# Baby crib with storage, canopy and mobile

## Background
Parents in small homes want one piece of furniture that beds a baby from birth until it can climb out, and also settles it, holds its linen and gives it something to watch. The maker is a nursery furniture works selling 1,000 a year.

## Goals
- The bed rocks at least 30 mm each way across its width. The mattress tilts no more than 2 degrees, and the bed can be held still.
- One long rim comes down at least 150 mm, so that a carer can lay the baby down.
- Freeing that rim takes two different actions in turn, the first needing at least 50 N.
- Storage for 200 N of linen opens from the front by at least 300 mm, with the rim up or down.
- The sides are soft inside to 400 mm above the mattress.
- A see-through canopy hangs over the bed and stands a 50 N tug at its top.
- A musical mobile runs 2 minutes without mains or batteries.

## Constraints
- Mattress: standard, 1,200 x 600 x 80 mm, with no gap over 30 mm around it.
- EN 716: with the rim raised, 600 mm from mattress support to rim and 500 mm from mattress to rim; side openings 45 to 65 mm wide.
- Child and bedding: 200 N, with a factor of 1.5.
- Raised long sides: 300 N down, or 250 N outward, at the middle of the rim.
- Room taken, motion included but storage shut: 1,650 x 1,100 mm, 1,950 mm high.
- Mass: 95 kg at most.
- Sold only where movable sides and padded linings are allowed.
- There is no final assembly line: it ships flat, and two adults build it with hand tools.

**Design reasoning**

**What moves and what stands still**

The 2 degree limit settles the rocking. On curved feet, a point at height h moves about h times the tilt. A mattress 450 mm up that moves 30 mm therefore tilts 30/450 rad, or 3.8 degrees, and the full storage rocks with it. I hang the bed instead on four equal links from a chest that stands on the floor. The links form a parallelogram, so the mattress stays level.

Links of 150 mm between centres, swinging 15 degrees, give 150 x sin 15 = 39 mm each way and lift the bed 5 mm. They fit beside a chest 314 mm high. The price is a brisk swing: 2π√(0.15/9.81) = 0.8 s.

The bed weighs about 54 kg. With the child that makes 730 N, or 183 N a link. If uneven boards leave two links carrying everything, each takes 365 N. Beside the 22 mm bearing seat, a 34 x 6 mm link keeps 12 x 6 mm of steel, so it sees under 6 MPa. Bought 608 bearings are bonded in. Each has 1 mm of float between its stud's shoulder and a clip, which takes up scatter in the boards and still keeps the bed from being pulled off endways. Rubber buffers stop the links. A 10 mm pin pushed through the right end into the chest holds the bed still, with 0.8 mm of play each way.

**Lowering a rim above drawers**

The mattress base tops out at 370 mm, so the rim must stand at 970 mm or more; I set 975. A side hinged at its lower edge would be the simplest to make. But a 430 mm panel hinged at 545 mm would hang down to 115 mm, across the drawers. A sliding panel as high as the whole bed side would run into them too. So I split the front. A fixed apron reaches up to 590 mm, and a 430 mm panel slides down in front of it on two 10 mm steel rods. Raised, the panel overlaps the apron by 45 mm, which leaves no slit below it. Lowered by 176 mm, its sliders stop at 368 mm, clear of the drawers at 314 mm.

Panel and fittings weigh about 56 N. Felt pads in the lower sliders add an estimated 5 to 19 N of drag, and polyurethane sleeves on the rods catch the panel if it is let go.

**One latch that the weight holds shut**

Two catches, one at each end, could be undone one after the other, leaving the panel hanging askew. I use a single 3 mm steel bar behind the lower rail, hooked on three pins in the apron, the outer two 920 mm apart. Each pin sits in a pocket behind a lip, so the bar cannot slide while weight rests on it. The carer first lifts the panel 7 mm, which puts the pins 1 mm clear under the lips. That takes 56 N plus drag, 61 to 75 N. Only then does a button behind the rail slide the bar 12 mm, against a spring of about 6 to 12 N. On the way up, ramps push the bar aside and it springs back.

With 300 N on the rim, one pin might carry all 356 N. The bar bears 4.25 mm out from the pin's collar on a 6 mm neck: 356 x 4.25 / 21.2 = 71 MPa, easy for steel.

**Boards with slots**

A frame with separate bars means dozens of joints. I rout curved slots through 18 mm MDF instead, with 8 mm corner radii that suit a stout cutter. Ends, apron, rear side and sliding panel all come off the router, and the bolt and dowel holes in the long boards' ends are drilled in a jig. The closed slots are 47 mm wide at the tightest and 65 mm at the widest. The shield-shaped windows in the panel and the rear side are 46 mm high at their sides and 60 mm in the middle. The panel's outer slots are open at its ends, where the rods would part them into gaps of 9 to 37 mm. So a 4 mm plywood board, screwed behind the panel, closes each of them from slider to slider and up to 3 mm from the crib's end.

The 59 mm top rail alone, pushed by 250 N between the rods, would see 250 x 1,172 / 4 / 3,186 = 23 MPa, over the 20 MPa that EN 622-5 asks of 18 mm MDF. The posts between the slots must share the load with the rest of the panel. I estimate 9 MPa and 24 mm of bow, still to be tested.

The base is 12 mm plywood on two beech ledgers, with vents running across the bed. If one 100 mm strip between vents takes the whole 300 N over 564 mm, it sees 300 x 564 / 4 / 2,400 = 18 MPa. Birch plywood bears about 33 MPa even across its face grain. Softwood plywood may not bear 18, so birch has to be specified; the model says only plywood.

**Storage**

One drawer across the chest would be 1,082 mm wide on 450 mm runners, and would rack when pulled at one end. A divider gives four drawers with boxes 519 mm wide, each for 50 N. To save mass the boxes are 12 mm MDF, their bottoms 6 mm and the chest's back 4 mm. The runners are bought.

**What hangs above**

A 20 x 1.5 mm steel tube stands behind the rear side and carries a hoop of 8 mm wire. A 50 N tug at the top acts 790 mm above the tube's bracket: 50 x 790 / 375 = 105 MPa, well inside S355. Net and ruffles are sewn from flat-cut panels. The mobile clamps to the rear rim and uses a bought wind-up movement. Its arm, housing and four-armed carrier are moulded in ABS, and the duck-shaped toys have thicker walls than the frog-shaped ones opposite, so that the carrier hangs level.

**Small parts at this volume**

The sliders have deep pockets and are needed 4,000 times a year, so they are moulded in glass-filled nylon. The rod mounts are plain round pieces, turned from acetal bar without a mould. Links and latch bar are cut by laser; pins and studs are turned. Bearings, runners, fasteners, springy sleeves, movement and mattress are bought.

**Building it**

1. Join the chest with its runners and upper studs, then hang the links and screw on the strips that guard them.
2. Push the left end onto its lower studs and bolt it. Join the apron and rear side to it, then add the right end. Screw down the base.
3. Fit latch, sliders, slot boards, rods and mounts to the panel on the bench. Hang it by its pins and bolt the mounts.
4. Glue up the drawers and slide them in, lay in the mattress and tie in the padding.
5. Clamp on the mobile before tying on its animals. Pole and net come last.

**Check against the brief**

- Rocking: met, 39 mm each way where 30 is asked, level, lockable.
- Rim lowered 150 mm: met by the rim, 176 mm, but the padding behind it is still in the way, as told below.
- Two actions, the first 50 N: met, 56 N by the panel's weight alone, even with the felt worn.
- Storage: met, 4 x 50 = 200 N, 450 mm out (at least 300), with the rim up or down.
- Soft sides: met, 470 mm against 400.
- Canopy tug: the tube holds, at 105 MPa; the hoop and its joint under a one-sided tug, the bracket's screws and the foot's nut in MDF are to be tested. One-sided, the tug could put 50 x 128 / 12.3 = 520 MPa into a 5 mm cross bar, so hoop and bar are of 8 mm wire: 50 x 128 / 50.3 = 127 MPa.
- Mobile: 2 minutes met by the movement's rated 3 minutes.
- Mattress gap: met, 14 mm at most, pushed to one end; 30 is allowed.
- Depths: met, 605 and 525 mm, over 600 and 500.
- Openings: 46 to 65 mm as drawn, with the panel's outer slots closed by boards. The widest lie right on the 65 mm limit and leave the router no tolerance, so they must be drawn 1 mm narrower.
- Child's 300 N: met only with a base of birch plywood, 18 of about 33 MPa.
- Rim loads: 300 N down leaves the pins at 71 MPa, but the screws that hold the latch to the MDF panel are to be tested, and so is 250 N outward, on the panel and the rear side. That pull can also tip the empty crib: 250 x 0.975 = 244 Nm, against 893 x 0.28 - 530 x 0.039 = 229 Nm over the front feet with the bed swung out. The feet must reach further out.
- Room: met, about 1,490 x 981 mm and 1,746 mm high, within 1,650 x 1,100 and 1,950 mm. The canopy's skirt reaches 213 mm behind the rear side, so the crib can't stand close to a wall.
- Mass: not shown yet. The sum gives about 91 of 95 kg, and MDF some 6% denser would use up the rest, so the order must cap its density. In ordinary MDF it would be 101 kg. The apron, padding and latch bar weigh on it, and I won't thin those. So ends, chest and drawers are of light MDF, all but their 4 and 6 mm boards: 0.067 m³ at 600 instead of 750 kg/m³ saves 0.067 x 150 = 10 kg. Its hold on screws and on the links' studs is to be tested, and the first crib weighed.
- Flat-packed: **missed** by the canopy's pole, whose welded hoop makes it about 265 mm deep; the rest lies flat. The hoop must be screwed on at home instead. The joint has still to be worked out: it must not turn on the round tube when the tug comes at one side, with 50 x 128 = 6,400 Nmm. The model that follows still has the weld.
- Hand tools: met; the order above needs no press or jig at home.

Other trade-offs remain. With the panel down, 250 N outward would bend 8 mm rods about 15 mm at 370 MPa, so nobody should lean there. Carers will, and at one end of the rim a single rod takes nearly all of it. So the rods are 10 mm thick: 2 x 370 x 0.8³ = 379 MPa, where cold-drawn C45 bears 500. With the panel down, the front padding stands 121 mm above the rim and has to be folded over. But its corners are sewn to the end pads and tied to the rod mounts, so it can't yet fold along its whole length; those seams must become fastenings that open. The links move in a gap of 35 mm, which could nip fingers. Beech strips round the chest's sides narrow it to 4 mm, or 5 mm at most with the bearings' float, so that no finger enters. The net cannot be drawn shut, so it does not keep insects out. The mobile's arms are thin, and it must come off once the child tries to get up on its hands and knees.

design.py (build123d, millimetres) builds the pieces and their assembly, and ends with product, the parts list, where each made piece names the folder of its shop programs. Its other words: bodies: what moves as one, the first standing still; joins: how the copies of a body hold; joints: a tree, each at 0 in the pose drawn; stops: copies that meet at the end of a range; loops: pins that close a linkage; springs: their two ends; cables: drawn only; order: each copy with the way it comes from, and how far; show: about six seconds of the product at work; carries: the load of its use; yearly: how many are made in a year; spec: the ratings, loads, sizes and flows of such a product. Part 1 of 3:

FILE: design.py
"""Rocking crib with a drop side, four drawers, a canopy net and a wind-up mobile."""
from math import cos, pi, radians, sin

from build123d import *

X, Y, Z = Vector(1, 0, 0), Vector(0, 1, 0), Vector(0, 0, 1)
SIDES = (-1, 1)
BOARD, EDGE_R = 18, 3

# Bed
LENGTH, WIDTH, HEIGHT = 1250, 700, 1095
INSIDE = LENGTH / 2 - BOARD  # x of the ends' inner faces
END_FOOT, SHOULDER, SHOULDER_R = 30, 1020, 40
RIM, APRON_LOW = 975, 327
APRON_TOP = 590  # it reaches up behind the drop side's lower rail, so that no slit is left under it
APRON_Y = -291
REAR_Y = 331
APRON_BOLTS, APRON_DOWEL = (360, 502), 431
REAR_BOLTS, REAR_DOWEL = (360, 875), 620
BARREL_IN = 22  # barrel nuts from the panel's end
LEDGER, LEDGER_TOP = (1100, 20, 30), 358  # the bed is 605 deep over its base, and EN 716 asks 600
LEDGER_SCREWS, BASE_SCREWS = (-480, -160, 160, 480), (-400, 0, 400)
BASE, VENT, VENT_PITCH, VENTS = (1208, 600, 12), (380, 20), 120, 9
MATTRESS = (1200, 600, 80)  # standard 120 x 60 cot mattress
BED_Y = (APRON_Y + REAR_Y) / 2
BASE_SCREW_Y = (REAR_Y - APRON_Y - BOARD - LEDGER[1]) / 2
MATTRESS_TOP = LEDGER_TOP + BASE[2] + MATTRESS[2]
LINER_TOP, FOAM, COVER = 920, 20, 1
TAPE, TIE_PITCH, TIE_HOLE = (6, 1), 20, 6.6  # each tie passes through two holes
END_TIES, SIDE_TIES = [(BED_Y + s * 250, z) for s in SIDES for z in (490, 880)], (-300, 300)
PAD_HIGH, PAD_THICK = LINER_TOP - MATTRESS_TOP, FOAM + 2 * COVER
PAD_X, PAD_Y = INSIDE - TAPE[1] - PAD_THICK / 2, (REAR_Y - APRON_Y - BOARD - PAD_THICK) / 2 - TAPE[1]  # the pads' middles, from the bed's
SIDE_PAD, END_PAD = 2 * PAD_X + PAD_THICK, 2 * PAD_Y - PAD_THICK

# Drop side; a slot's inner and outer edge each give x at the top, the middle and the bottom
DROP, RAIL, NECK, SLOT_R = (1148, 430), 59, 115, 8
SLOTS = [((122, 162, 70), (187, 219, 135)), ((266, 307, 266), (326, 367, 326)), ((405, 446, 405), (465, 506, 465))]
OPEN_SLOT = ((544, 572, 544), (620, 650, 620))
CENTRE_KNEE = 132  # the outer edge of the slots round the centre field turns down lower, so that they stay 45 wide (EN 716)
SHIELD_HALF, SHIELD_SIDE, SHIELD_TIP = 42, 110, 96
DROP_Z, RAIL_Z = RIM - DROP[1] / 2, (DROP[1] - RAIL) / 2
ROD_D, ROD_X, ROD_Y, MOUNTS = 10, 586, -324, (340, 997)  # the upper mounts stand 13 over the sliders, so that the side can be lifted
MOUNT_D, MOUNT_L = 16, 30
MOUNT_BORE, BUMPER, BRAKE = 26.5, 20, (5, 14, 14)  # the bumpers are clear sleeves that catch the side if it is let fall
SLIDER, SLIDER_WALL, SLIDER_DRAFT = (30, 61), 3, 0.75
FLANGE, FLANGE_THICK, FLANGE_SCREW, EYE_D, POCKETS = 34, 4, (11, 17), 11, ((11, 16), (24, 6))
GUARD = (80, 2 * RAIL_Z - SLIDER[1] - 2, 4)  # closes the open slot behind the rod, between the sliders (EN 716)
GUARD_X, GUARD_SCREW, GUARD_SCREWS = DROP[0] / 2 + SLIDER[0] - GUARD[0] / 2, -32, (-130, 0, 130)

# Latch: one bar behind the lower rail hooks on three pins of the apron. The side is lifted first, and then the button slides the bar
LATCH_Z, PINS, LIFT, LATCH_STROKE = 568, (-460, 0, 460), 7, 12
LATCH_UP, LATCH_GAP = LATCH_Z - DROP_Z, APRON_Y - ROD_Y - BOARD
PIN_NECK, PIN_HEAD, PIN_L, PIN_SHANK, PIN_THREAD = 6, (18, 3), 12.5, (10, 10), 9.5
BAR_THICK, BAR_OFF, BAR_LOW, BAR_TOP, BAR_STRIP, HOOK_PLATE = 3, 6.25, -21, 20, 14, 122
HOOK_SLOT, HOOK_RAMP, GUIDE_X = PIN_NECK + 2, 13, 27
GUIDE_BASE, GUIDE_NECK, GUIDE_HEAD, GUIDE_L, KEYHOLE = (20, 6), (9, 3.5), 16, 12, (16.6, 14)  # the keyhole's diameter, and how far it lies beyond the stroke
GUIDES = [x + s * GUIDE_X for x in PINS for s in SIDES]
BUTTON, BUTTON_X, BUTTON_SCREW, FINGER_ROOM = (20, 30, 17), 185, 10, (72, 41, 12)
SPRING_D, SPRING_WIRE, SPRING_L, SPRING_FREE, SPRING_SEAT, SPRING_IN = 7.5, 0.7, 30, 40, 14, 11
SPRING_X = BUTTON_X - BUTTON[0] / 2 + SPRING_SEAT - SPRING_L  # the wall of the finger room, on which the spring bears
DROP_TRAVEL = (MOUNTS[0] + MOUNT_D / 2 + BUMPER - (DROP_Z - RAIL_Z - SLIDER[1] / 2), LIFT)

# Chest and drawers
FRONT, FRONT_GAP, FRONT_LOW = (581, 148), 3, 15
GROOVE_UP, ARCH_HALF, ARCH_RISE, GROOVE_D, GROOVE_DEEP = 10, 72, 38, 5, 1.5
KNOB_D, KNOB_HIGH, KNOB_RIM, KNOB_DOWN = 60, 26, 14, 6
FOOT, CHEST, CHEST_TOP = 3, (1158, 568), 314
CHEST_X, CHEST_SCREW_Y, CHEST_BOARD, BACK, FOOT_IN = 572, 170, 15, 4, 12
UPRIGHT = CHEST_TOP - FOOT - 2 * CHEST_BOARD
CHEST_Z, FACE_Y = (CHEST_TOP + FOOT) / 2, -CHEST[1] / 2
UPRIGHTS = (BOARD / 2 - CHEST_X, 0, CHEST_X - BOARD / 2)
BACK_SCREWS = (-440, -140, 140, 440)
RUNNER, RUNNER_WEB, RUNNER_UP = (13, 450, 45), 1.2, 40  # standard 45 mm ball-bearing runner, which takes 12.7 to 13.5 a side
CABINET_HOLES, DRAWER_HOLES = {-1: (37, 389), 1: (69, 421)}, (90, 360)
BOX_BOARD, BOX_HIGH, BOX_UP, HOUSING, BOTTOM, BOTTOM_UP = 12, 105, 16, 6, 6, 10
BOX_WIDE, BOX_X = CHEST_X - 1.5 * BOARD - 2 * RUNNER[0], (CHEST_X - BOARD / 2) / 2
FRONT_X = (FRONT[0] + FRONT_GAP) / 2
LEVELS = [FRONT_LOW + BOX_UP + k * (FRONT[1] + FRONT_GAP) for k in (0, 1)]  # the boxes' lower edges

# Glider, on 608 bearings (8 x 22 x 7)
PIVOT_Y, PIVOT_LOW = 210, 113
LINK, LINK_WIDE, LINK_THICK, SWING = 150, 34, 6, 15
BEARING, WASHER, END_PLAY = 7, 2, 1  # each bearing floats between its stud's shoulder and clip
STUD_SPIGOT, STUD_FLANGE, STUD_BODY, STUD_JOURNAL, STUD_TIP, STUD_THREAD = (16, 17), (25, 3), 11, (7.98, 11), (6, 3), 13
STUD_SHOULDER = (INSIDE - CHEST_X - BEARING - END_PLAY) / 2
STUD_GROOVE = (STUD_SHOULDER + BEARING + END_PLAY, 0.9, 6)  # from the flange, width, diameter: E-clip DIN 6799 6
PIVOT_TOP, LINK_X = PIVOT_LOW + LINK, (CHEST_X + INSIDE) / 2
BUFFER_D, BUFFER_L, BUFFER_ALONG = 20, 22, 100
BUFFER_Y = PIVOT_Y - BUFFER_ALONG * sin(radians(SWING)) - (LINK_WIDE + BUFFER_D) / 2 * cos(radians(SWING))
BUFFER_Z = PIVOT_TOP - BUFFER_ALONG * cos(radians(SWING)) + (LINK_WIDE + BUFFER_D) / 2 * sin(radians(SWING))
LOCK_Z, LOCK_D, LOCK_L, LOCK_HEAD, LOCK_STROKE = 180, 10, 68, (22, 14), 16
STRIP = (14, INSIDE - CHEST_X - 4)  # the strips round the chest's sides leave 4 to the bed's ends, so that no finger gets at the links
SIDE_STRIP, CROSS_STRIP = (UPRIGHT - 2, 90), (CHEST[1] - 2 * STRIP[0] - 2, 200)  # length, and how far the screws lie from the middle
STRIP_Y, CROSS_STRIP_Z = (CHEST[1] - STRIP[0]) / 2, (47, 291)
BUSH_D, BUSH_L, BUSH_FLANGE, RING_AT = 16, 28, (24, 3), 24
BUSH_GROOVE = (BOARD + 0.3, 1.1, 15.2)  # from the flange, width, diameter: circlip DIN 471 16

# Canopy
POLE_D, POLE_WALL, POLE_LOW, POLE_BOLT, POLE_FLAT, POLE_R, POLE_TIP = 20, 1.5, 412, 430, 32, 50, 120
POLE_Y, BRACKET_Z, BRACKET, BRACKET_SCREW = REAR_Y + BOARD / 2 + POLE_D / 2, 945, (64, 26, 2), 22
SADDLE = (POLE_D / 2 + 0.4, POLE_D + 0.6)  # half width and height inside the bracket
HOOP_D, HOOP_WIRE, HEM_WIRE, CORD = 255, 8, 2, 1.5  # the hoop reaches the crown's eight sides
CLOTH, CROWN_Z, CROWN_D, CROWN_Y = 0.5, 1740, 286, 255
HOOP_Z = CROWN_Z - CORD - HOOP_WIRE / 2
POLE_TOP = HOOP_Z - (HOOP_WIRE + POLE_D) / 2
NET_X, NET_FRONT, NET_REAR, NET_SHOULDER, NET_ARCH, NET_HEM, NET_FLARE = 638, -260, 390, 1040, 1100, 120, 95
NET_Y, NET_HALF, HANG = (NET_FRONT + NET_REAR) / 2, (NET_REAR - NET_FRONT) / 2, Vector(NET_FLARE, 0, NET_HEM - NET_SHOULDER)
NET_GAP, ROOF_KNEE = 14, (330, 1230)
SKIRT_APEX, SKIRT_SEAMS = Vector(0, CROWN_Y, 1865), (410, 390, 260, 220, 220)  # seams from front to rear
RUFFLE, RUFFLE_HIGH, RUFFLE_STEP, RUFFLE_HEM, RUFFLE_SHORT, RUFFLE_LONG = 34, 9, 20, 80, 320, 640

# Mobile
MOBILE_X, MOBILE_Y, POST_TOP, POST_D = 112, 100, 1100, (28, 18)
JAW, JAW_WALL, JAW_LEAN, JAW_SCREW_DOWN, JAW_SCREW_SEAT = (44, 20, 36), 4, 0.4, 18, 12.7
SOCKET, SOCKET_D = 30, 12.2
ARM_SCREW_Z, ARM_SCREW_SEAT = POST_TOP - SOCKET / 2, 8.5
ARM_D, ARM_BEND, ARM_TOP, ARM_KNEE, ARM_TIP, EYE_Z = 12, 150, 1345, 35, 1388, 1358
CASE, CASE_R, CASE_WALL, CASE_Z = (76, 98, 18), 14, 2, 1278
MOVEMENT, MOVEMENT_SCREWS, KEY_AT, CASE_SCREW = (44, 50, 18), ((-14, -10), (14, -10)), (0, 12), 28
CASE_EYE = CASE[1] / 2 + 6
HUB_Z, HUB_D, HANGER_UP = 1184, 24, 19
CARRIER_R, CARRIER_DROOP, CARRIER_ROD, CARRIER_TURN, BEAD_D = 175, 22, 4.5, 25, 20
TOY_NECK, TOY_EYE, CORD_HOLE, TIP_OVER = 4, 4, 2, 5
TOY_WALL = {"Pony": 2, "Frog": 1.5, "Duck": 2.5}  # a duck weighs as much as the frog and its bead opposite, so the carrier hangs level
# an animal is a heap of rounded limbs: (x, y) to (x, y), and the radius; then the top of the neck that its cord is tied through
ANIMALS = {
    "Pony": ([((-24, -6), (0, -6), 18), ((4, -4), (4, 20), 14), ((6, 22), (25, 15), 15), ((2, -12), (26, -25), 9.5), ((-24, -12), (-33, -21), 11), ((-30, 0), (-41, 4), 8.5)], 44),
    "Frog": ([((-8, 0), (8, 0), 24), ((-16, 14), (-21, 24), 10), ((16, 14), (21, 24), 10), ((0, -20), (0, -33), 20), ((-10, -40), (-23, -50), 10), ((10, -40), (23, -50), 10)], 36),
    "Duck": ([((0, -6), (0, 4), 18), ((10, -2), (24, -3), 8), ((-8, -29), (6, -27), 22), ((-18, -26), (-32, -15), 10)], 31)}


def at(x, y, z, way=Z, along=None):
    """A place whose z axis points that way."""
    return Location(Plane((x, y, z), x_dir=along, z_dir=way))


def revolved(*profile):
    """A round body from its (radius, z) corners."""
    with BuildPart() as part:
        with BuildSketch(Plane.XZ):
            Polygon(*profile, align=None)
        revolve(axis=Axis.Z)
    return part.part


def ring(outer, bore, length):
    return revolved((bore / 2, 0), (outer / 2, 0), (outer / 2, length), (bore / 2, length))


def flat_edges(part):
    """The edges round a board's two faces."""
    return part.edges().group_by(Axis.Z)[0] + part.edges().group_by(Axis.Z)[-1]


# ---------------------------------------------------------------- bed
def make_end(side):
    """Lies on its outer face; y is the height over the floor, x runs from front to rear on the left end."""
    half = WIDTH / 2
    shoulder, crest = Vector(half - SHOULDER_R, SHOULDER), Vector(0, HEIGHT)
    with BuildPart() as part:
        with BuildSketch():
            with BuildLine():
                upright = Polyline((0, END_FOOT), (half, END_FOOT), (half, SHOULDER - SHOULDER_R))
                corner = TangentArc(upright @ 1, shoulder, tangent=Y)
                hollow = TangentArc(corner @ 1, shoulder + (crest - shoulder) * 0.3, tangent=-X)
                TangentArc(hollow @ 1, crest, tangent=hollow % 1)
                mirror(about=Plane.YZ)
            make_face()
        extrude(amount=BOARD)
        fillet(flat_edges(part), EDGE_R)
        through = [(6.6, [(APRON_Y, z) for z in APRON_BOLTS] + [(REAR_Y, z) for z in REAR_BOLTS]), (5.5, [(ROD_Y, z) for z in MOUNTS]),
                   (STUD_SPIGOT[0], [(s * PIVOT_Y, PIVOT_LOW) for s in SIDES]), (BUSH_D, [(0, LOCK_Z)] * (side > 0)),
                   (TIE_HOLE, [(y + s * TIE_PITCH / 2, z) for y, z in END_TIES for s in SIDES])]
        for d, places in through:
            for y, z in places:
                with Locations((-side * y, z, BOARD)):
                    Hole(d / 2)
        with Locations((-side * APRON_Y, APRON_DOWEL, BOARD), (-side * REAR_Y, REAR_DOWEL, BOARD)):
            Hole(4, 12)  # dowels
    return part.part


def slot_pattern(slots):
    """The curved slots, mirrored about the round centre field, and the shield over it."""
    top = DROP[1] / 2 - RAIL
    with BuildSketch() as pattern:
        for k, (inner, outer) in enumerate(slots):
            knee = NECK if k else CENTRE_KNEE
            with BuildLine():
                for (upper, middle, lower), low in ((inner, NECK), (outer, knee)):
                    ThreePointArc((upper, NECK), (middle, 0), (lower, -low))
                Polyline((inner[0], NECK), (inner[0], top), (outer[0], top), (outer[0], NECK))
                Polyline((inner[2], -NECK), (inner[2], -top), (outer[2], -top), (outer[2], -knee))
            make_face()
        mirror(about=Plane.YZ)
        Polygon((0, SHIELD_TIP), (SHIELD_HALF, SHIELD_SIDE), (SHIELD_HALF, top), (-SHIELD_HALF, top), (-SHIELD_HALF, SHIELD_SIDE), align=None)
        fillet(pattern.vertices(), SLOT_R)
    return pattern.sketch


def finger_room():
    """The rebate in the lower rail's back, open below, in which the latch's button is reached from outside the bed."""
    wide, high, _ = FINGER_ROOM
    with BuildSketch() as room:
        with Locations((SPRING_X + wide / 2, (high - DROP[1]) / 2 - 4)):
            RectangleRounded(wide, high + 8, 5)
    return room.sketch


def make_drop_side():
    """Lies on its front face."""
    slots = slot_pattern(SLOTS + [OPEN_SLOT])
    with BuildPart() as part:
        with BuildSketch():
            Rectangle(*DROP)
            add(slots, mode=Mode.SUBTRACT)
        extrude(amount=BOARD)
        fillet(flat_edges(part), EDGE_R)
        with BuildSketch(Plane.XY.offset(BOARD)):
            add(finger_room())
        extrude(amount=-FINGER_ROOM[2], mode=Mode.SUBTRACT)
        with Locations(*[(x, LATCH_UP, BOARD) for x in GUIDES]):
            Hole(1.4, 14)
        with Locations((0, 0, BOARD)), GridLocations(DROP[0] - 2 * FLANGE_SCREW[0], 2 * RAIL_Z, 2, 2), GridLocations(0, 2 * FLANGE_SCREW[1], 1, 2):
            Hole(1.25, 15.5)
        with Locations(*[(s * (GUARD_X + GUARD_SCREW), z, BOARD) for s in SIDES for z in GUARD_SCREWS]):
            Hole(1.25, 15.5)
    return part.part


def make_long_side(top, bolts, dowel, slots=None):
    """The apron or the rear side, on its outer face; y is the height over the floor."""
    with BuildPart() as part:
        with BuildSketch():
            with Locations((0, (APRON_LOW + top) / 2)):
                Rectangle(2 * INSIDE, top - APRON_LOW)
            if slots:
                with Locations((0, DROP_Z)):
                    add(slots, mode=Mode.SUBTRACT)
        extrude(amount=BOARD)
        fillet([e for e in flat_edges(part) if abs(e.center().X) < INSIDE - 1], EDGE_R)
        for s in SIDES:  # bolts, barrel nuts and dowels
            with Locations(*[at(s * INSIDE, z, BOARD / 2, s * X) for z in bolts]):
                Hole(3.3, 36)
            with Locations(*[(s * (INSIDE - BARREL_IN), z, BOARD) for z in bolts]):
                Hole(5, 15)
            with Locations(at(s * INSIDE, dowel, BOARD / 2, s * X)):
                Hole(4, 19)
        with Locations(*[(x, LEDGER_TOP - LEDGER[2] / 2, BOARD) for x in LEDGER_SCREWS]):
            Hole(1.4, 15.5)
        with Locations(*[(x + s * TIE_PITCH / 2, LATCH_Z, BOARD) for x in SIDE_TIES for s in SIDES]):
            Hole(TIE_HOLE / 2)
        if slots:  # the pole's bracket, and the T-nuts of pole and mobile
            with Locations(*[(s * BRACKET_SCREW, BRACKET_Z, 0) for s in SIDES]):
                Hole(1.25, 15)
            for d, x, z in ((10, 0, POLE_BOLT), (8, MOBILE_X, RIM - JAW_SCREW_DOWN)):
                with Locations((x, z, BOARD)):
                    Hole(d / 2)
        else:  # the latch's pins
            with Locations(*[(x, LATCH_Z, BOARD) for x in PINS]):
                CounterSinkHole(2.75, 5.9, counter_sink_angle=90)
            with Locations(*[at(x, LATCH_Z, 0, -Z) for x in PINS]):
                Hole(PIN_SHANK[0] / 2, PIN_SHANK[1] + 0.5)
    return part.part


def make_apron():
    return make_long_side(APRON_TOP, APRON_BOLTS, APRON_DOWEL)


def make_rear_side():  # slotted like the front
    return make_long_side(RIM, REAR_BOLTS, REAR_DOWEL, slot_pattern(SLOTS))


def make_ledger():
    with BuildPart() as part:
        Box(*LEDGER)
        with Locations(*[at(x, LEDGER[1] / 2, 0, Y) for x in LEDGER_SCREWS]):
            CounterSinkHole(2.25, 4, counter_sink_angle=90)
        with Locations(*[(x, 0, LEDGER[2] / 2) for x in BASE_SCREWS]):
            Hole(1.4, 24)
    return part.part


def make_mattress_base():
    with BuildPart() as part:
        with BuildSketch():
            RectangleRounded(*BASE[:2], 10)
            with GridLocations(VENT_PITCH, 0, VENTS, 1):
                SlotOverall(*VENT, rotation=90, mode=Mode.SUBTRACT)
        extrude(amount=BASE[2])
        with Locations(*[(x, s * BASE_SCREW_Y, BASE[2]) for x in BASE_SCREWS for s in SIDES]):
            CounterSinkHole(2.25, 4, counter_sink_angle=90)
    return part.part


def make_liner(length):
    """The quilted cover of one of the liner's four pads, along z."""
    with BuildPart() as part:
        with BuildSketch():
            SlotOverall(PAD_HIGH, PAD_THICK)
            SlotOverall(PAD_HIGH - 2 * COVER, FOAM, mode=Mode.SUBTRACT)
        extrude(amount=length / 2, both=True)
    return part.part


def make_padding(length):
    """Foam, spray-bonded into its cover."""
    with BuildPart() as part:
        Box(PAD_HIGH - PAD_THICK, FOAM, length)
    return part.part


# ---------------------------------------------------------------- drop side fittings
def make_rod():
    """Cold-drawn bar, whose ends lie sunk in the mounts; z is the height over the floor."""
    low, top = MOUNTS[0] - MOUNT_D / 2 + 1.5, MOUNTS[1] + MOUNT_D / 2 - 1.5
    with BuildPart() as part:
        with Locations((0, 0, (low + top) / 2)):
            Cylinder(ROD_D / 2, top - low)
        chamfer(part.edges().filter_by(GeomType.CIRCLE), 1)  # leads it past the brake pad
        with Locations(*[at(0, 0, z, X) for z in MOUNTS]):
            Hole(2.5)  # M5
    return part.part


def make_rod_mount():
    with BuildPart() as part:
        with Locations((0, 0, MOUNT_L / 2)):
            Cylinder(MOUNT_D / 2, MOUNT_L)
        chamfer(part.edges().sort_by(Axis.Z)[-1], 1.5)
        Hole(2.75, MOUNT_BORE)
        with Locations(at(0, 0, INSIDE - ROD_X, X)):
            Hole(ROD_D / 2)
    return part.part

def make_slider():
    """A cap on the rail's end, open to the rear, where its flange lies behind the rail; z = 0 is the rail's rear face."""
    with BuildPart() as part:
        with BuildSketch(Plane.XY.offset(-FLANGE_THICK)):
            with Locations(((SLIDER[0] - FLANGE) / 2, 0)):
                RectangleRounded(SLIDER[0] + FLANGE, SLIDER[1], 2)
        extrude(amount=FLANGE_THICK)
        with BuildSketch():
            with Locations((SLIDER[0] / 2, 0)):
                RectangleRounded(*SLIDER, 2)
        extrude(amount=BOARD + 1, taper=SLIDER_DRAFT)
        fillet(part.edges().group_by(Axis.Z)[-1], 1.5)
        with BuildSketch(Plane.XY.offset(-FLANGE_THICK)):
            for x, wide in POCKETS:  # cored out
                with Locations((x, 0)):
                    RectangleRounded(wide, SLIDER[1] - 2 * SLIDER_WALL, 1.5)
        extrude(amount=FLANGE_THICK + BOARD + 1 - SLIDER_WALL, taper=SLIDER_DRAFT, mode=Mode.SUBTRACT)
        with Locations(*[(-FLANGE_SCREW[0], s * FLANGE_SCREW[1]) for s in SIDES]):
            Hole(2)
        with Locations(at(ROD_X - DROP[0] / 2, 0, BOARD / 2, Y)):
            Hole(EYE_D / 2)
    return part.part


def make_slot_guard():
    """Lies on the drop side's back, at z = 0; x runs outward."""
    with BuildPart() as part:
        with BuildSketch():
            RectangleRounded(*GUARD[:2], 2)
        extrude(amount=GUARD[2])
        with Locations(*[(GUARD_SCREW, z, GUARD[2]) for z in GUARD_SCREWS]):
            Hole(2)
    return part.part


def make_latch_pin():
    """Its collar stands on the apron, at z = 0. The cone under its head draws the bar in, and the head keeps the side from being pushed out."""
    neck, shank, deep, head, high = PIN_NECK / 2, PIN_SHANK[0] / 2 - 0.1, PIN_SHANK[1], PIN_HEAD[0] / 2, PIN_HEAD[1]
    with BuildPart() as part:
        add(revolved((0, -deep), (shank - 0.5, -deep), (shank, 0.5 - deep), (shank, 0), (head, 0), (head, high), (neck, high), (neck, PIN_L - high),
                     (head - 2.5, PIN_L - high), (head, PIN_L - 1.5), (head, PIN_L - 1), (head - 2, PIN_L), (0, PIN_L)))
        with Locations(at(0, 0, -deep, -Z)):
            Hole(2.5, PIN_THREAD)  # M5
            Hole(2.1, PIN_THREAD + 1.4)
    return part.part

def make_latch_bar():
    """The pins lie on y = 0, each in a pocket behind a lip. Lifted, they pass under it and out by the channel; on the way up the ramp leads them back."""
    r, half, middle = PIN_NECK / 2, HOOK_SLOT / 2, LATCH_STROKE / 2
    lip, far, floor = LATCH_STROKE - half, LATCH_STROKE + half, -r - LIFT
    with BuildSketch() as plate:
        with Locations((middle, BAR_LOW)):
            Rectangle(HOOK_PLATE, BAR_TOP - BAR_LOW, align=(Align.CENTER, Align.MIN))
        Polygon((-half, r), (-half, floor), (far, floor), (far, BAR_TOP), (lip - HOOK_RAMP, BAR_TOP), (lip, r), (lip, -r), (half, -r), (half, r), align=None, mode=Mode.SUBTRACT)
        fillet([v for v in plate.vertices() if v.Y > BAR_LOW], 1.5)
        for s in SIDES:  # the closed ends of the two keyholes stop the bar
            with Locations((middle + s * (GUIDE_X + KEYHOLE[1] / 2), 0)):
                SlotOverall(LATCH_STROKE + GUIDE_NECK[0] + KEYHOLE[1], GUIDE_NECK[0] + 0.4, mode=Mode.SUBTRACT)
            with Locations((middle + s * (GUIDE_X + middle + KEYHOLE[1]), 0)):
                Circle(KEYHOLE[0] / 2, mode=Mode.SUBTRACT)
    with BuildPart() as part:
        with BuildSketch():
            with Locations(*[(middle + s * PINS[-1] / 2, BAR_LOW + BAR_STRIP / 2) for s in SIDES]):
                Rectangle(PINS[-1] - HOOK_PLATE, BAR_STRIP)
            with Locations(*[(x, 0) for x in PINS]):
                add(plate.sketch)
            with Locations((BUTTON_X, 0)):
                RectangleRounded(BUTTON[0], -2 * BAR_LOW, 3)
        extrude(amount=BAR_THICK)
        with Locations(*[(BUTTON_X, s * BUTTON_SCREW, BAR_THICK) for s in SIDES]):
            CounterSinkHole(2, 3.6, counter_sink_angle=90)
    return part.part


def make_latch_guide():
    """A bobbin that stands on the lower rail, and holds the bar off it."""
    (base, low), (neck, wide), head = GUIDE_BASE, GUIDE_NECK, GUIDE_HEAD / 2
    with BuildPart() as part:
        add(revolved((0, 0), (base / 2, 0), (base / 2, low), (neck / 2, low), (neck / 2, low + wide), (head, low + wide), (head, GUIDE_L - 0.5), (head - 0.5, GUIDE_L), (0, GUIDE_L)))
        with Locations((0, 0, GUIDE_L)):
            CounterSinkHole(2.1, 4, counter_sink_angle=90)
    return part.part


def make_latch_button():
    """Hangs under z = 0, the bar's front face."""
    with BuildPart() as part:
        Box(*BUTTON, align=(Align.CENTER, Align.CENTER, Align.MAX))
        with GridLocations(0, 2 * BUTTON_SCREW, 1, 2):
            Hole(1.35, 14.5)
        with Locations(at(-BUTTON[0] / 2, 0, -SPRING_IN, -X)):
            Hole(SPRING_D / 2 + 0.25, SPRING_SEAT)
    return part.part


# ---------------------------------------------------------------- chest and drawers
def make_chest_board():
    """The top or the bottom; +z is its outer face."""
    with BuildPart() as part:
        Box(*CHEST, CHEST_BOARD)
        with Locations(*[(x, s * CHEST_SCREW_Y, CHEST_BOARD / 2) for x in UPRIGHTS for s in SIDES]):
            CounterSinkHole(2.75, 5, counter_sink_angle=90)
        with Locations(*[at(x, -FACE_Y, 0, Y) for x in BACK_SCREWS]):
            Hole(1.4, 32)
    return part.part


def make_upright(glider):
    """A side of the chest (with the glider's holes) or its divider."""
    with BuildPart() as part:
        Box(BOARD, CHEST[1], UPRIGHT)
        with Locations(*[at(0, s * CHEST_SCREW_Y, up * UPRIGHT / 2, up * Z) for s in SIDES for up in SIDES]):
            Hole(1.75, 37)
        through = [(2.5, FACE_Y + y, z + RUNNER_UP) for s in SIDES for y in CABINET_HOLES[s] for z in LEVELS]
        if glider:
            through += [(d, s * y, z) for s in SIDES for d, y, z in ((STUD_SPIGOT[0], PIVOT_Y, PIVOT_TOP), (10, BUFFER_Y, BUFFER_Z))] + [(LOCK_D + 1.5, 0, LOCK_Z)]
            through += [(2.8, s * STRIP_Y, CHEST_Z + t * SIDE_STRIP[1]) for s in SIDES for t in SIDES] + [(2.8, s * CROSS_STRIP[1], z) for s in SIDES for z in CROSS_STRIP_Z]
        for d, y, z in through:
            with Locations(at(0, y, z - CHEST_Z, X)):
                Hole(d / 2)
    return part.part


def make_chest_back():
    with BuildPart() as part:
        Box(2 * CHEST_X, BACK, CHEST_TOP - FOOT)
        with Locations(*[at(x, BACK / 2, s * (UPRIGHT + CHEST_BOARD) / 2, Y) for x in BACK_SCREWS for s in SIDES]):
            CounterSinkHole(2.25, 4, counter_sink_angle=90)
    return part.part


def front_groove():
    """The line of the groove that arches over the knob."""
    with BuildLine() as line:
        for s in SIDES:
            Line((s * (FRONT[0] / 2 + 5), GROOVE_UP), (s * ARCH_HALF, GROOVE_UP))
        ThreePointArc((-ARCH_HALF, GROOVE_UP), (0, GROOVE_UP + ARCH_RISE), (ARCH_HALF, GROOVE_UP))
    path = line.wire()
    return path.fillet_2d(5, [v for v in path.vertices() if abs(v.X) < ARCH_HALF + 1])


def front_housings(side):
    """Centre and size of the housings for the box's sides and bottom."""
    x, low = side * (BOX_X - FRONT_X), BOX_UP - FRONT[1] / 2
    return [((x + s * (BOX_WIDE - BOX_BOARD) / 2, low + BOX_HIGH / 2), (BOX_BOARD + 0.2, BOX_HIGH + 6)) for s in SIDES] + [((x, low + BOTTOM_UP + BOTTOM / 2), (BOX_WIDE - BOX_BOARD, BOTTOM + 0.2))]


def make_drawer_front(side):
    """Lies on its back."""
    path = Pos(0, 0, BOARD + GROOVE_D / 2 - GROOVE_DEEP) * front_groove()
    with BuildPart() as part:
        with BuildSketch():
            Rectangle(*FRONT)
        extrude(amount=BOARD)
        fillet(part.edges().group_by(Axis.Z)[-1], EDGE_R)
        with BuildSketch(Plane(path @ 0, z_dir=path % 0)):
            Circle(GROOVE_D / 2)
        sweep(path=path, mode=Mode.SUBTRACT)
        with BuildSketch():
            for centre, size in front_housings(side):
                with Locations(centre):
                    RectangleRounded(*size, 3)
        extrude(amount=HOUSING, mode=Mode.SUBTRACT)
        with Locations((0, -KNOB_DOWN)):
            Hole(2.25)
    return part.part


def make_box_board(length, back=False):
    """A drawer's side or back, on its outer face, grooved for the bottom; y rises from its lower edge."""
    with BuildPart() as part:
        Box(length, BOX_HIGH, BOX_BOARD, align=(Align.CENTER, Align.MIN, Align.MIN))
        with BuildSketch(Plane.XY.offset(BOX_BOARD)):
            with Locations((0, BOTTOM_UP + BOTTOM / 2)):
                Rectangle(length, BOTTOM + 0.2)
            if back:
                with Locations(*[(s * (length - BOX_BOARD) / 2, BOX_HIGH / 2) for s in SIDES]):
                    Rectangle(BOX_BOARD, BOX_HIGH)
        extrude(amount=-HOUSING, mode=Mode.SUBTRACT)
        if not back:
            with Locations(*[(y - RUNNER[1] / 2, RUNNER_UP) for y in DRAWER_HOLES]):
                Hole(1.25)
    return part.part


def make_drawer_side():
    return make_box_board(RUNNER[1] + 2 * HOUSING)


def make_drawer_back():
    return make_box_board(BOX_WIDE, back=True)


def make_drawer_bottom():
    with BuildPart() as part:
        Box(BOX_WIDE - 2 * (BOX_BOARD - HOUSING) - 1, RUNNER[1] + 2 * HOUSING - 1, BOTTOM)  # 1 under its grooves
    return part.part


def make_knob():
    """Stands on its stem; cored from behind."""
    r, rim, roof = KNOB_D / 2, KNOB_HIGH - KNOB_RIM, KNOB_HIGH - 3
    with BuildPart() as part:
        with BuildSketch(Plane.XZ) as section:
            Polygon((0, KNOB_HIGH), (0, roof), (1.5, roof), (1.75, 0), (4, 0), (4.3, roof), (12, roof), (12.3, 0), (14, 0), (14.3, roof),
                    (r - 3, roof), (r - 2.7, rim), (r, rim), (r - 0.4, KNOB_HIGH), align=None)
            fillet([v for v in section.vertices() if v.X > r - 1 and v.Y > roof], 5)
            fillet([v for v in section.vertices() if abs(v.X - r + 3) < 0.1 and v.Y > rim + 1], 2.5)
        revolve(axis=Axis.Z)
    return part.part


# ---------------------------------------------------------------- glider
def make_link():
    with BuildPart() as part:
        with BuildSketch():
            SlotCenterToCenter(LINK, LINK_WIDE)
        extrude(amount=LINK_THICK)
        with GridLocations(LINK, 0, 2, 1):
            Hole(22.02 / 2)  # a 608 bearing is bonded in with retaining compound
    return part.part


def make_gap_strip(length, screw):
    """Stands on the chest's side, at z = 0."""
    with BuildPart() as part:
        Box(length, *STRIP, align=(Align.CENTER, Align.CENTER, Align.MIN))
        with Locations(*[(s * screw, 0, STRIP[1]) for s in SIDES]):
            CounterSinkHole(2.25, 4, counter_sink_angle=90)
    return part.part


def make_pivot_stud():
    """Its flange stands on the board, at z = 0, and a bolt from the other face draws it tight; the journal takes a 608 bearing."""
    (flange, thick), (journal, long), (tip, lead), (start, width, d) = STUD_FLANGE, STUD_JOURNAL, STUD_TIP, STUD_GROOVE
    spigot, deep, end = STUD_SPIGOT[0] / 2 - 0.1, STUD_SPIGOT[1], STUD_SHOULDER + long
    with BuildPart() as part:
        add(revolved((0, -deep), (spigot - 1, -deep), (spigot, 1 - deep), (spigot, 0), (flange / 2, 0), (flange / 2, thick), (STUD_BODY / 2, thick), (STUD_BODY / 2, STUD_SHOULDER),
                     (journal / 2, STUD_SHOULDER), (journal / 2, end), (tip / 2, end + lead), (0, end + lead)))
        with Locations((0, 0, start)):
            add(ring(flange, d, width), mode=Mode.SUBTRACT)
        with Locations(at(0, 0, -deep, -Z)):
            Hole(4, STUD_THREAD)  # M8
            Hole(3.4, STUD_THREAD + 2)
    return part.part


def make_lock_bush():
    r, flange, (start, width, d) = BUSH_D / 2 - 0.1, BUSH_FLANGE[0] / 2, BUSH_GROOVE
    with BuildPart() as part:
        add(revolved((LOCK_D / 2, -BUSH_L), (r - 0.5, -BUSH_L), (r, 2 - BUSH_L), (r, 0), (flange, 0), (flange, BUSH_FLANGE[1]), (LOCK_D / 2, BUSH_FLANGE[1])))
        with Locations((0, 0, -start - width)):
            add(ring(2 * BUSH_D, d, width), mode=Mode.SUBTRACT)
    return part.part


CLIP_AT = BUSH_FLANGE[1] + BUSH_L + LOCK_STROKE
LOCK_GROOVES = [(RING_AT - 1, 2, 7.5), (CLIP_AT, 1.1, 8)]  # from the head, width, diameter: O-ring and E-clip


def make_lock_pin():
    r, head, high = LOCK_D / 2 - 0.05, LOCK_HEAD[0] / 2, LOCK_HEAD[1]
    with BuildPart() as part:
        add(revolved((0, 2 - LOCK_L), (1.15, -LOCK_L), (r - 1.5, -LOCK_L), (r, 2.5 - LOCK_L), (r, 0), (head - 1, 0), (head, 1), (head, high - 1), (head - 1, high), (0, high)))
        for start, width, d in LOCK_GROOVES:
            with Locations((0, 0, -start - width)):
                add(ring(2 * LOCK_D, d, width), mode=Mode.SUBTRACT)
    return part.part


# ---------------------------------------------------------------- canopy
def make_pole():
    """Rises on the z axis and reaches forward; its foot is pressed flat against the rear side. z is the height over the floor."""
    wall, flat = POLE_WALL, POLE_LOW + POLE_FLAT
    wide, tube = pi * (POLE_D - wall) / 2 + wall, flat + 1.2 * POLE_D
    foot, outer, inner = [Pos(0, wall - POLE_D / 2, POLE_LOW) * SlotOverall(wide, 2 * wall)] + [
        [Pos(0, wall - POLE_D / 2, z) * SlotOverall(*shut), Pos(0, 0, tube) * SlotOverall(d + 0.02, d)]
        for z, shut, d in ((flat, (wide, 2 * wall), POLE_D), (flat + 0.5, (wide - 2 * wall, 0.1), POLE_D - 2 * wall))]
    with BuildPart() as part:
        with BuildLine() as path:
            FilletPolyline((0, 0, tube), (0, 0, POLE_TOP), (0, POLE_TIP - POLE_Y, POLE_TOP), radius=POLE_R)
        with BuildSketch(Plane.XY.offset(tube)):
            Circle(POLE_D / 2)
            Circle(POLE_D / 2 - wall, mode=Mode.SUBTRACT)
        sweep(path=path.wire())
        loft(outer)
        loft(inner, mode=Mode.SUBTRACT)
        extrude(foot, amount=POLE_FLAT)
        with Locations(at(0, 0, POLE_BOLT, Y)):
            Hole(4.25)
    return part.part


def make_hoop():
    with BuildPart() as part:
        Torus(HOOP_D / 2, HOOP_WIRE / 2)
    return part.part


def make_hoop_bar():
    """Crosses the hoop, and lies on the pole."""
    with BuildPart() as part:
        Cylinder(HOOP_WIRE / 2, HOOP_D - HOOP_WIRE - 0.2)
    return part.part


def make_bracket():
    """A saddle over the pole, with its feet on z = 0."""
    (length, wide, t), (half, high) = BRACKET, SADDLE
    with BuildPart() as part:
        with BuildSketch(Plane.XZ) as section:
            right = [(length / 2, 0), (length / 2, t), (half + t, t), (half + t, high + t)]
            under = [(half, high), (half, 0)]
            Polygon(*right, *[(-x, z) for x, z in right[::-1] + under[::-1]], *under, align=None)
            for x, z, r in ((half, 0, 2 * t), (half + t, t, t), (half, high, t), (half + t, high + t, 2 * t)):
                fillet([v for v in section.vertices() if abs(abs(v.X) - x) + abs(v.Y - z) < 0.01], r)
        extrude(amount=wide / 2, both=True)
        with GridLocations(2 * BRACKET_SCREW, 0, 2, 1):
            Hole(2.1)
    return part.part


def gore_plane(corners):
    a, b, c = corners[:3]
    return Plane(a, x_dir=b - a, z_dir=(b - a).cross(c - b))


def make_gore(corners):
    """A flat panel of tulle, from its corners in the hanging net."""
    with BuildPart() as part:
        with BuildSketch():
            Polygon(*[gore_plane(corners).to_local_coords(p) for p in corners], align=None)
        extrude(amount=CLOTH / 2, both=True)
    return part.part


def make_pleated(folds):
    """Cloth that hangs in flat facets between its folds, each given by its two ends."""
    normals = [(b - a).cross(c - b).normalized() for (a, b), (_, c) in zip(folds, folds[1:])]
    mitres = [(m + n) * (CLOTH / 2 / (1 + m.dot(n))) for m, n in zip(normals[:1] + normals, normals + normals[-1:])]
    with BuildPart() as part:
        loft([Face(Wire.make_polygon([a + m, b + m, b - m, a - m])) for (a, b), m in zip(folds, mitres)], ruled=True)
    return part.part


def mirrored(points):
    return [Vector(-p.X, p.Y, p.Z) for p in points]


def crown_corners():
    """The right half of the eight-sided crown's edge, from the net's parting round to the back."""
    corners = [Vector(0, CROWN_Y, CROWN_Z) - Y.rotate(Axis.Z, 45 * (k + 0.5)) * CROWN_D / 2 for k in range(4)]
    return [Vector(NET_GAP, corners[0].Y, CROWN_Z), *corners]


def skirt_seams(short=0):
    """The right half of the skirt, which is parted and longest in front: each seam's top and foot."""
    return [(top, top + (top - SKIRT_APEX).normalized() * (length - short)) for top, length in zip(crown_corners(), SKIRT_SEAMS)]


def net_gores():
    """The corners of every copy of each flat panel; the roof runs from the crown's edge to the eaves over the bed's ends."""
    tops, seams = crown_corners(), skirt_seams()
    eaves = [Vector(NET_X, NET_Y + y * NET_HALF, NET_SHOULDER) + HANG * (z - NET_SHOULDER) / HANG.Z
             for y, z in zip((-1, -0.5, 0.5, 1), (NET_SHOULDER, NET_ARCH, NET_ARCH, NET_SHOULDER))]
    knee = Vector(ROOF_KNEE[0], tops[0].Y + (NET_FRONT - tops[0].Y) * (ROOF_KNEE[1] - CROWN_Z) / (NET_SHOULDER - CROWN_Z), ROOF_KNEE[1])
    back = [tops[4], eaves[3], eaves[3] + HANG + Y * (NET_REAR - tops[4].Y) * HANG.Z / (NET_SHOULDER - CROWN_Z)]
    right = {"Front gore": [tops[0], knee, eaves[0], tops[1]], "Front gusset": [tops[1], eaves[0], tops[2]], "Corner gore": [tops[2], *eaves[:2]],
             "Side gore": [tops[2], *eaves[1:3], tops[3]], "Rear gore": [tops[3], *eaves[2:]], "Rear gusset": [tops[3], eaves[3], tops[4]],
             "Net curtain": [back[2], eaves[0] + HANG, *eaves], "Front curtain": [eaves[0], eaves[0] + Z * HANG.Z, eaves[0] + HANG]}
    right |= {f"{name} skirt": [*a, *b[::-1]] for name, a, b in zip(("Front", "Corner", "Side", "Rear"), seams, seams[1:])}
    gores = {name: [mirrored(corners), corners] for name, corners in right.items()}
    gores["Rear skirt"] += [[*seams[-1], *mirrored(seams[-1])[::-1]]]
    return gores | {"Net back": [back + mirrored(back)[::-1]], "Net crown": [[p + Z * CLOTH / 2 for p in tops[1:] + mirrored(tops[1:])[::-1]]]}


def skirt_hem(short=0):
    feet = [foot for _, foot in skirt_seams(short)]
    return feet + mirrored(feet)[::-1]


def ruffle_folds(length):
    """A gathered band along x, whose valleys lie on cloth in the plane z = 0."""
    return [[Vector(k * RUFFLE_STEP, s * RUFFLE / 2, CLOTH + RUFFLE_HIGH * (k % 2)) for s in SIDES] for k in range(length // RUFFLE_STEP + 1)]


def skirt_ruffle_folds():
    """The gathered band round the skirt's hem, with its folds pointing at the skirt's apex."""
    hem, points = skirt_hem(), []
    for a, b in zip(hem, hem[1:]):
        count = 2 * round((b - a).length / RUFFLE_STEP / 2.4)
        points += [a + (b - a) * k / count for k in range(count)]
    points = [p + Z * 1.4 * (CLOTH + RUFFLE_HIGH * (k % 2)) for k, p in enumerate(points + hem[-1:])]
    return [[p + (p - SKIRT_APEX).normalized() * s * RUFFLE / 2 for s in SIDES] for p in points]


# ---------------------------------------------------------------- mobile
def jaw_gap():
    """The room between the clamp's jaws."""
    wide, gap, deep = JAW
    front, rear = BOARD / 2 - gap, BOARD / 2
    with BuildPart() as part:
        with BuildSketch(Plane.YZ):
            Polygon((front, 0), (front - JAW_LEAN, -deep), (rear + JAW_LEAN, -deep), (rear, 0), align=None)
        extrude(amount=2 * wide, both=True)
    return part.part

def make_mobile_clamp():
    """The arm's lower section and its jaws, whose rear one is screwed against the rear side; z = 0 rests on that side."""
    wide, gap, deep = JAW
    wall, post = JAW_WALL, POST_TOP - RIM
    with BuildPart() as part:
        with BuildSketch(Plane.XY.offset(-deep)):
            with Locations((0, (BOARD - gap) / 2)):
                RectangleRounded(wide, gap + 2 * (wall + JAW_LEAN), 2)
        extrude(amount=deep + wall, taper=1)
        add(jaw_gap(), mode=Mode.SUBTRACT)
        add(revolved((0, 1), (POST_D[0] / 2 - 2, 1), (POST_D[1] / 2, post), (0, post)))
        add(revolved((0, 0), (BOARD / 2 - 0.5, 0), (ARM_D / 2 + 0.5, post - SOCKET - 3), (0, post - SOCKET - 3)), mode=Mode.SUBTRACT)
        with Locations((0, 0, post)):
            Hole(SOCKET_D / 2, SOCKET)
        with Locations(at(0, ARM_SCREW_SEAT + 2, ARM_SCREW_Z - RIM, Y)):
            CounterBoreHole(1.6, 3.25, 2, 6)
        with Locations(at(0, JAW_SCREW_SEAT + 2, -JAW_SCREW_DOWN, Y)):
            CounterBoreHole(3.3, 6.5, 2, 2 * wall)
    return part.part


def make_mobile_arm():
    """Lies in its mould's parting: x reaches over the bed, y is the height over the floor."""
    reach, low = REAR_Y - MOBILE_Y, POST_TOP - SOCKET
    with BuildPart() as part:
        with BuildLine() as bow:
            FilletPolyline((0, low), (0, ARM_TOP), (reach - ARM_KNEE, ARM_TOP), radius=ARM_BEND)
        with BuildSketch(Plane.XZ.offset(-low)):
            Circle(ARM_D / 2)
            for s in SIDES:  # cored from both sides
                Polygon(*[(x, s * z) for x, z in ((-1.8, 1.5), (1.8, 1.5), (2.2, ARM_D), (-2.2, ARM_D))][::s], align=None, mode=Mode.SUBTRACT)
        sweep(path=bow.wire())
        with Locations(at(0, ARM_SCREW_Z, 0, -X)):
            Cylinder(3, ARM_D / 2)
            Hole(1.1)
        with BuildSketch():
            with BuildLine():
                FilletPolyline((reach - ARM_KNEE - 8, ARM_TOP), (reach - ARM_KNEE + 4, ARM_TOP), (reach, ARM_TIP + 15), (reach, EYE_Z), radius=6)
                offset(amount=4.5)
            make_face()
            with Locations((reach, EYE_Z)):
                Circle(6.5)
        extrude(amount=2, both=True)
        with Locations((reach, EYE_Z)):
            Hole(3)
    return part.part


def case_body(inset=0):
    """Half of the music unit, standing on its parting, or the room that lies so far inside it."""
    with BuildPart() as part:
        with BuildSketch():
            SlotOverall(CASE[1] - 2 * inset, CASE[0] - 2 * inset, rotation=90)
        extrude(amount=CASE[2] - inset, taper=2)
        fillet(part.edges().group_by(Axis.Z)[-1], CASE_R - inset)
    return part.part


def make_case(keyed):
    """The shell that carries the movement and its key, or the one with the hanging eye."""
    outside, room, roof = case_body(), case_body(CASE_WALL), CASE[2] - 1
    with BuildPart() as part:
        add(outside)
        add(room, mode=Mode.SUBTRACT)
        with GridLocations(2 * CASE_SCREW, 0, 2, 1):
            add(revolved((0, 0), (4.7 if keyed else 3, 0), (4.9 if keyed else 3.2, roof), (0, roof)))
        if keyed:
            with Locations(*MOVEMENT_SCREWS):
                add(revolved((0, MOVEMENT[2] / 2), (4.7, MOVEMENT[2] / 2), (4.9, roof), (0, roof)))
        add(outside, mode=Mode.INTERSECT)
        if keyed:
            for z, places in ((0, [(s * CASE_SCREW, 0) for s in SIDES]), (MOVEMENT[2] / 2, MOVEMENT_SCREWS)):
                with Locations(*[(x, y, z) for x, y in places]):
                    add(revolved((0, 0), (1.7, 0), (1.7, 2.5), (3.1, 2.5), (3.4, 20), (0, 20)), mode=Mode.SUBTRACT)
            with Locations(KEY_AT):
                Hole(3.25)
        else:
            with GridLocations(2 * CASE_SCREW, 0, 2, 1):
                add(revolved((0, 0), (1.2, 0), (1.05, 14.5), (0, 14.5)), mode=Mode.SUBTRACT)
            with BuildSketch():
                with Locations((0, CASE_EYE - 1)):
                    Circle(6.2)
                with Locations((0, CASE_EYE - 1)):
                    Circle(3, mode=Mode.SUBTRACT)
            extrude(amount=2.5)
        with Locations(at(0, -CASE[1] / 2, 0, Y)):
            Hole(2, 4)  # half of the shaft's way out
    return part.part

def carrier_bow():
    """The centre line of one of the carrier's arms, from the hub outward."""
    return Edge.make_tangent_arc((0, 0, 0), X, (CARRIER_R, 0, -CARRIER_DROOP))


def make_carrier():
    bow, r = carrier_bow(), HUB_D / 2
    with BuildPart() as arm:
        with BuildSketch(Plane.YZ):
            Circle(CARRIER_ROD / 2)
        sweep(path=Wire([bow, Edge.make_line(bow @ 1, bow @ 1 + (bow % 1) * TIP_OVER)]))
        fillet(arm.faces().sort_by(Axis.X)[-1].edges(), 2)
    with BuildPart() as part:
        Sphere(r, arc_size1=-25, align=None)
        with PolarLocations(0, 4):
            add(arm.part)
        with BuildSketch(Plane.XZ):  # cored from below
            with BuildLine():
                rise = Polyline((0, r - 3), (0, -r), (r - 2.8, -r), (r - 3, 0))
                RadiusArc(rise @ 1, rise @ 0, 3 - r)
            make_face()
        revolve(axis=Axis.Z, mode=Mode.SUBTRACT)
        with BuildSketch(Plane.XY.offset(r - 2.5)):
            Rectangle(12, 3.6)
        extrude(amount=HANGER_UP + 5 - (r - 2.5), taper=1)
        with Locations(at(0, 0, HANGER_UP - 1, Y)):
            Hole(3)
        with Locations(*[(0, s * HUB_D / 5) for s in SIDES], *PolarLocations(CARRIER_R, 4)):
            Hole(CORD_HOLE / 2)  # for the cords
    return part.part


def animal(name):
    """The animal's outside, with a long neck."""
    limbs, top = ANIMALS[name]
    with BuildPart() as part:
        for start, end, radius in limbs + [((0, 10), (0, top + 60), TOY_NECK)]:
            start, way = Vector(start), Vector(end) - Vector(start)
            with BuildSketch(Plane(start, x_dir=way, z_dir=Z)):
                with Locations((way.length / 2, 0)):
                    SlotCenterToCenter(way.length, 2 * radius)
                split(bisect_by=Plane.XZ)
            revolve(axis=Axis(start, way))
    return part.part


def make_toy(name):
    outside, top = animal(name), ANIMALS[name][1]
    room = offset(outside, -TOY_WALL[name], kind=Kind.ARC)
    with BuildPart() as part:
        add(outside)
        add(room, mode=Mode.SUBTRACT)
        split(bisect_by=Plane.XZ.offset(-top))
        with Locations((0, top - TOY_EYE)):
            Hole(CORD_HOLE / 2)  # the cord is tied through it
    return part.part


# ---------------------------------------------------------------- bought parts
def make_screw(d, length, head, high, kind):
    """kind: "wood" (countersunk), "tapping" or "pan" with a cross recess; "button" or "sunk" with a hexagon socket."""
    r, point = d / 2, {"wood": 1.2 * d, "tapping": 0.8 * d}.get(kind)
    tip = [(r, point - length), (0.1 * d, -length)] if point else [(r, 0.6 - length), (r - 0.6, -length)]
    top = [(head / 2, 0), (r, r - head / 2)] if high == 0 else [(0.27 * head, high), (0.44 * head, 0.55 * high), (head / 2, 0.15 * high), (head / 2, 0), (r, 0)]
    with BuildPart() as part:
        add(revolved((0, high), *top, *tip, (0, -length)))
        with BuildSketch(Plane.XY.offset(high)):
            if kind in ("button", "sunk"):
                RegularPolygon(0.35 * d, 6)
            else:
                Rectangle(d, d / 5)
                Rectangle(d / 5, d)
        extrude(amount=-0.35 * d, mode=Mode.SUBTRACT)
    return part.part


def make_thumb_screw(d, length):
    """DIN 464."""
    return revolved((0, -length), (d / 2, -length), (d / 2, 0), (d, 0), (d, 1.5 * d), (2 * d, 1.5 * d), (2 * d, 2.4 * d), (0, 2.4 * d))


def make_liner_tie():
    """A loop of tape through two holes of a board, whose thickness lies along y."""
    wide, thick = TAPE
    with BuildPart() as part:
        with BuildSketch():
            RectangleRounded(TIE_PITCH + thick, BOARD + 2 * thick, 1.5 * thick)
            RectangleRounded(TIE_PITCH - thick, BOARD, thick / 2, mode=Mode.SUBTRACT)
        extrude(amount=wide / 2, both=True)
    return part.part


def make_hem_wire():
    """A springy ring, whipped with thread under the skirt's hem to spread it."""
    with BuildPart() as part:
        with BuildLine() as line:
            FilletPolyline(*[p - Z * 0.7 * (HEM_WIRE + CLOTH) for p in skirt_hem(10)], radius=20, close=True)
        path = line.wire()
        with BuildSketch(Plane(path @ 0, z_dir=path % 0)):
            Circle(HEM_WIRE / 2)
        sweep(path=path)
    return part.part


def make_barrel_nut():
    with BuildPart() as part:
        Cylinder(5, 12)
        with Locations(at(0, 0, 0, X)):
            Hole(3)
    return part.part


def make_tube_plug():
    """Its three thin ribs are 0.4 wider than the tube's bore, and fold back."""
    r, bore = POLE_D / 2, POLE_D / 2 - POLE_WALL
    ribs = [corner for z in (-3, -6, -9) for corner in ((bore - 0.7, z + 0.5), (bore + 0.2, z + 0.5), (bore + 0.2, z - 0.1), (bore - 0.7, z - 0.5))]
    return revolved((0, 1.5), (r - 0.5, 1.5), (r, 0), (bore - 0.7, 0), *ribs, (bore - 1.7, -9.5), (bore - 1.7, 0), (0, 0))


def make_t_nut(d, length, flange, thick):
    return revolved((d / 2, -length), (d / 2 + 1, -length), (d / 2 + 1, 0), (flange / 2, 0), (flange / 2, thick), (d / 2, thick))


def make_clip(outer, groove, mouth, thick=1):
    with BuildPart() as part:
        add(ring(outer, groove, thick))
        Box(outer, mouth, 4, align=(Align.MIN, Align.CENTER, Align.CENTER), mode=Mode.SUBTRACT)
    return part.part


def make_runner(cabinet):
    """One member of a telescopic runner; x runs from the cabinet to the drawer, y to the rear."""
    wide, length, high = RUNNER
    t, h = RUNNER_WEB, high / 2
    half = [(0, h), (10, h), (10, 15), (10 - t, 15), (10 - t, h - t), (t, h - t)] if cabinet else [
        (wide, 14.9), (9.9 - t, 14.9), (9.9 - t, h - t - 0.1), (t + 0.1, h - t - 0.1), (t + 0.1, 13), (wide - t, 13)]
    with BuildPart() as part:
        with BuildSketch(Plane.XZ):
            Polygon(*half, *[(x, -z) for x, z in half[::-1]], align=None)
        extrude(amount=length, dir=Y)
        with Locations(*[at(0, y, 0, X) for y in (CABINET_HOLES[-1] + CABINET_HOLES[1] if cabinet else DRAWER_HOLES)]):
            Hole(2)
    return part.part


def make_mattress():
    with BuildPart() as part:
        Box(*MATTRESS)
        fillet(part.edges(), 5)
    return part.part


def make_movement():
    """The outside of a wind-up musical movement; its drum's shaft leaves along -y."""
    with BuildPart() as part:
        Box(*MOVEMENT)
        with Locations(*[(x, y, MOVEMENT[2] / 2) for x, y in MOVEMENT_SCREWS]):
            Hole(1.5, 7)
        with Locations((*KEY_AT, MOVEMENT[2] / 2)):
            Hole(2.55, 8)
        with Locations(at(0, -MOVEMENT[1] / 2, 0, Y)):
            Hole(1.55, 20)
    return part.part


def make_key():
    """z = 0 lies on the movement's arbor."""
    with BuildPart() as part:
        add(revolved((0, -6), (1.5, -6), (1.5, 0), (3, 0), (3, 13), (0, 13)))
        with BuildSketch(Plane.YZ):
            with Locations((0, 15)):
                SlotOverall(24, 8)
        extrude(amount=1.5, both=True)
    return part.part


HOOK_R, HOOK_UP = 8, HANGER_UP + 8


def make_hook():
    """The movement's shaft with its hook; z = 0 is the carrier's hub."""
    top = CASE_Z - HUB_Z - MOVEMENT[1] / 2 + 20
    with BuildPart() as part:
        with BuildSketch(Plane.XZ):
            with Locations((0, HOOK_UP + HOOK_R)):
                Circle(1.75)
        revolve(axis=Axis((0, 0, HOOK_UP), X), revolution_arc=250)
        add(revolved((0, HOOK_UP + HOOK_R - 1), (5, HOOK_UP + HOOK_R - 1), (5, HOOK_UP + HOOK_R + 7), (1.5, HOOK_UP + HOOK_R + 7), (1.5, top), (0, top)))
    return part.part
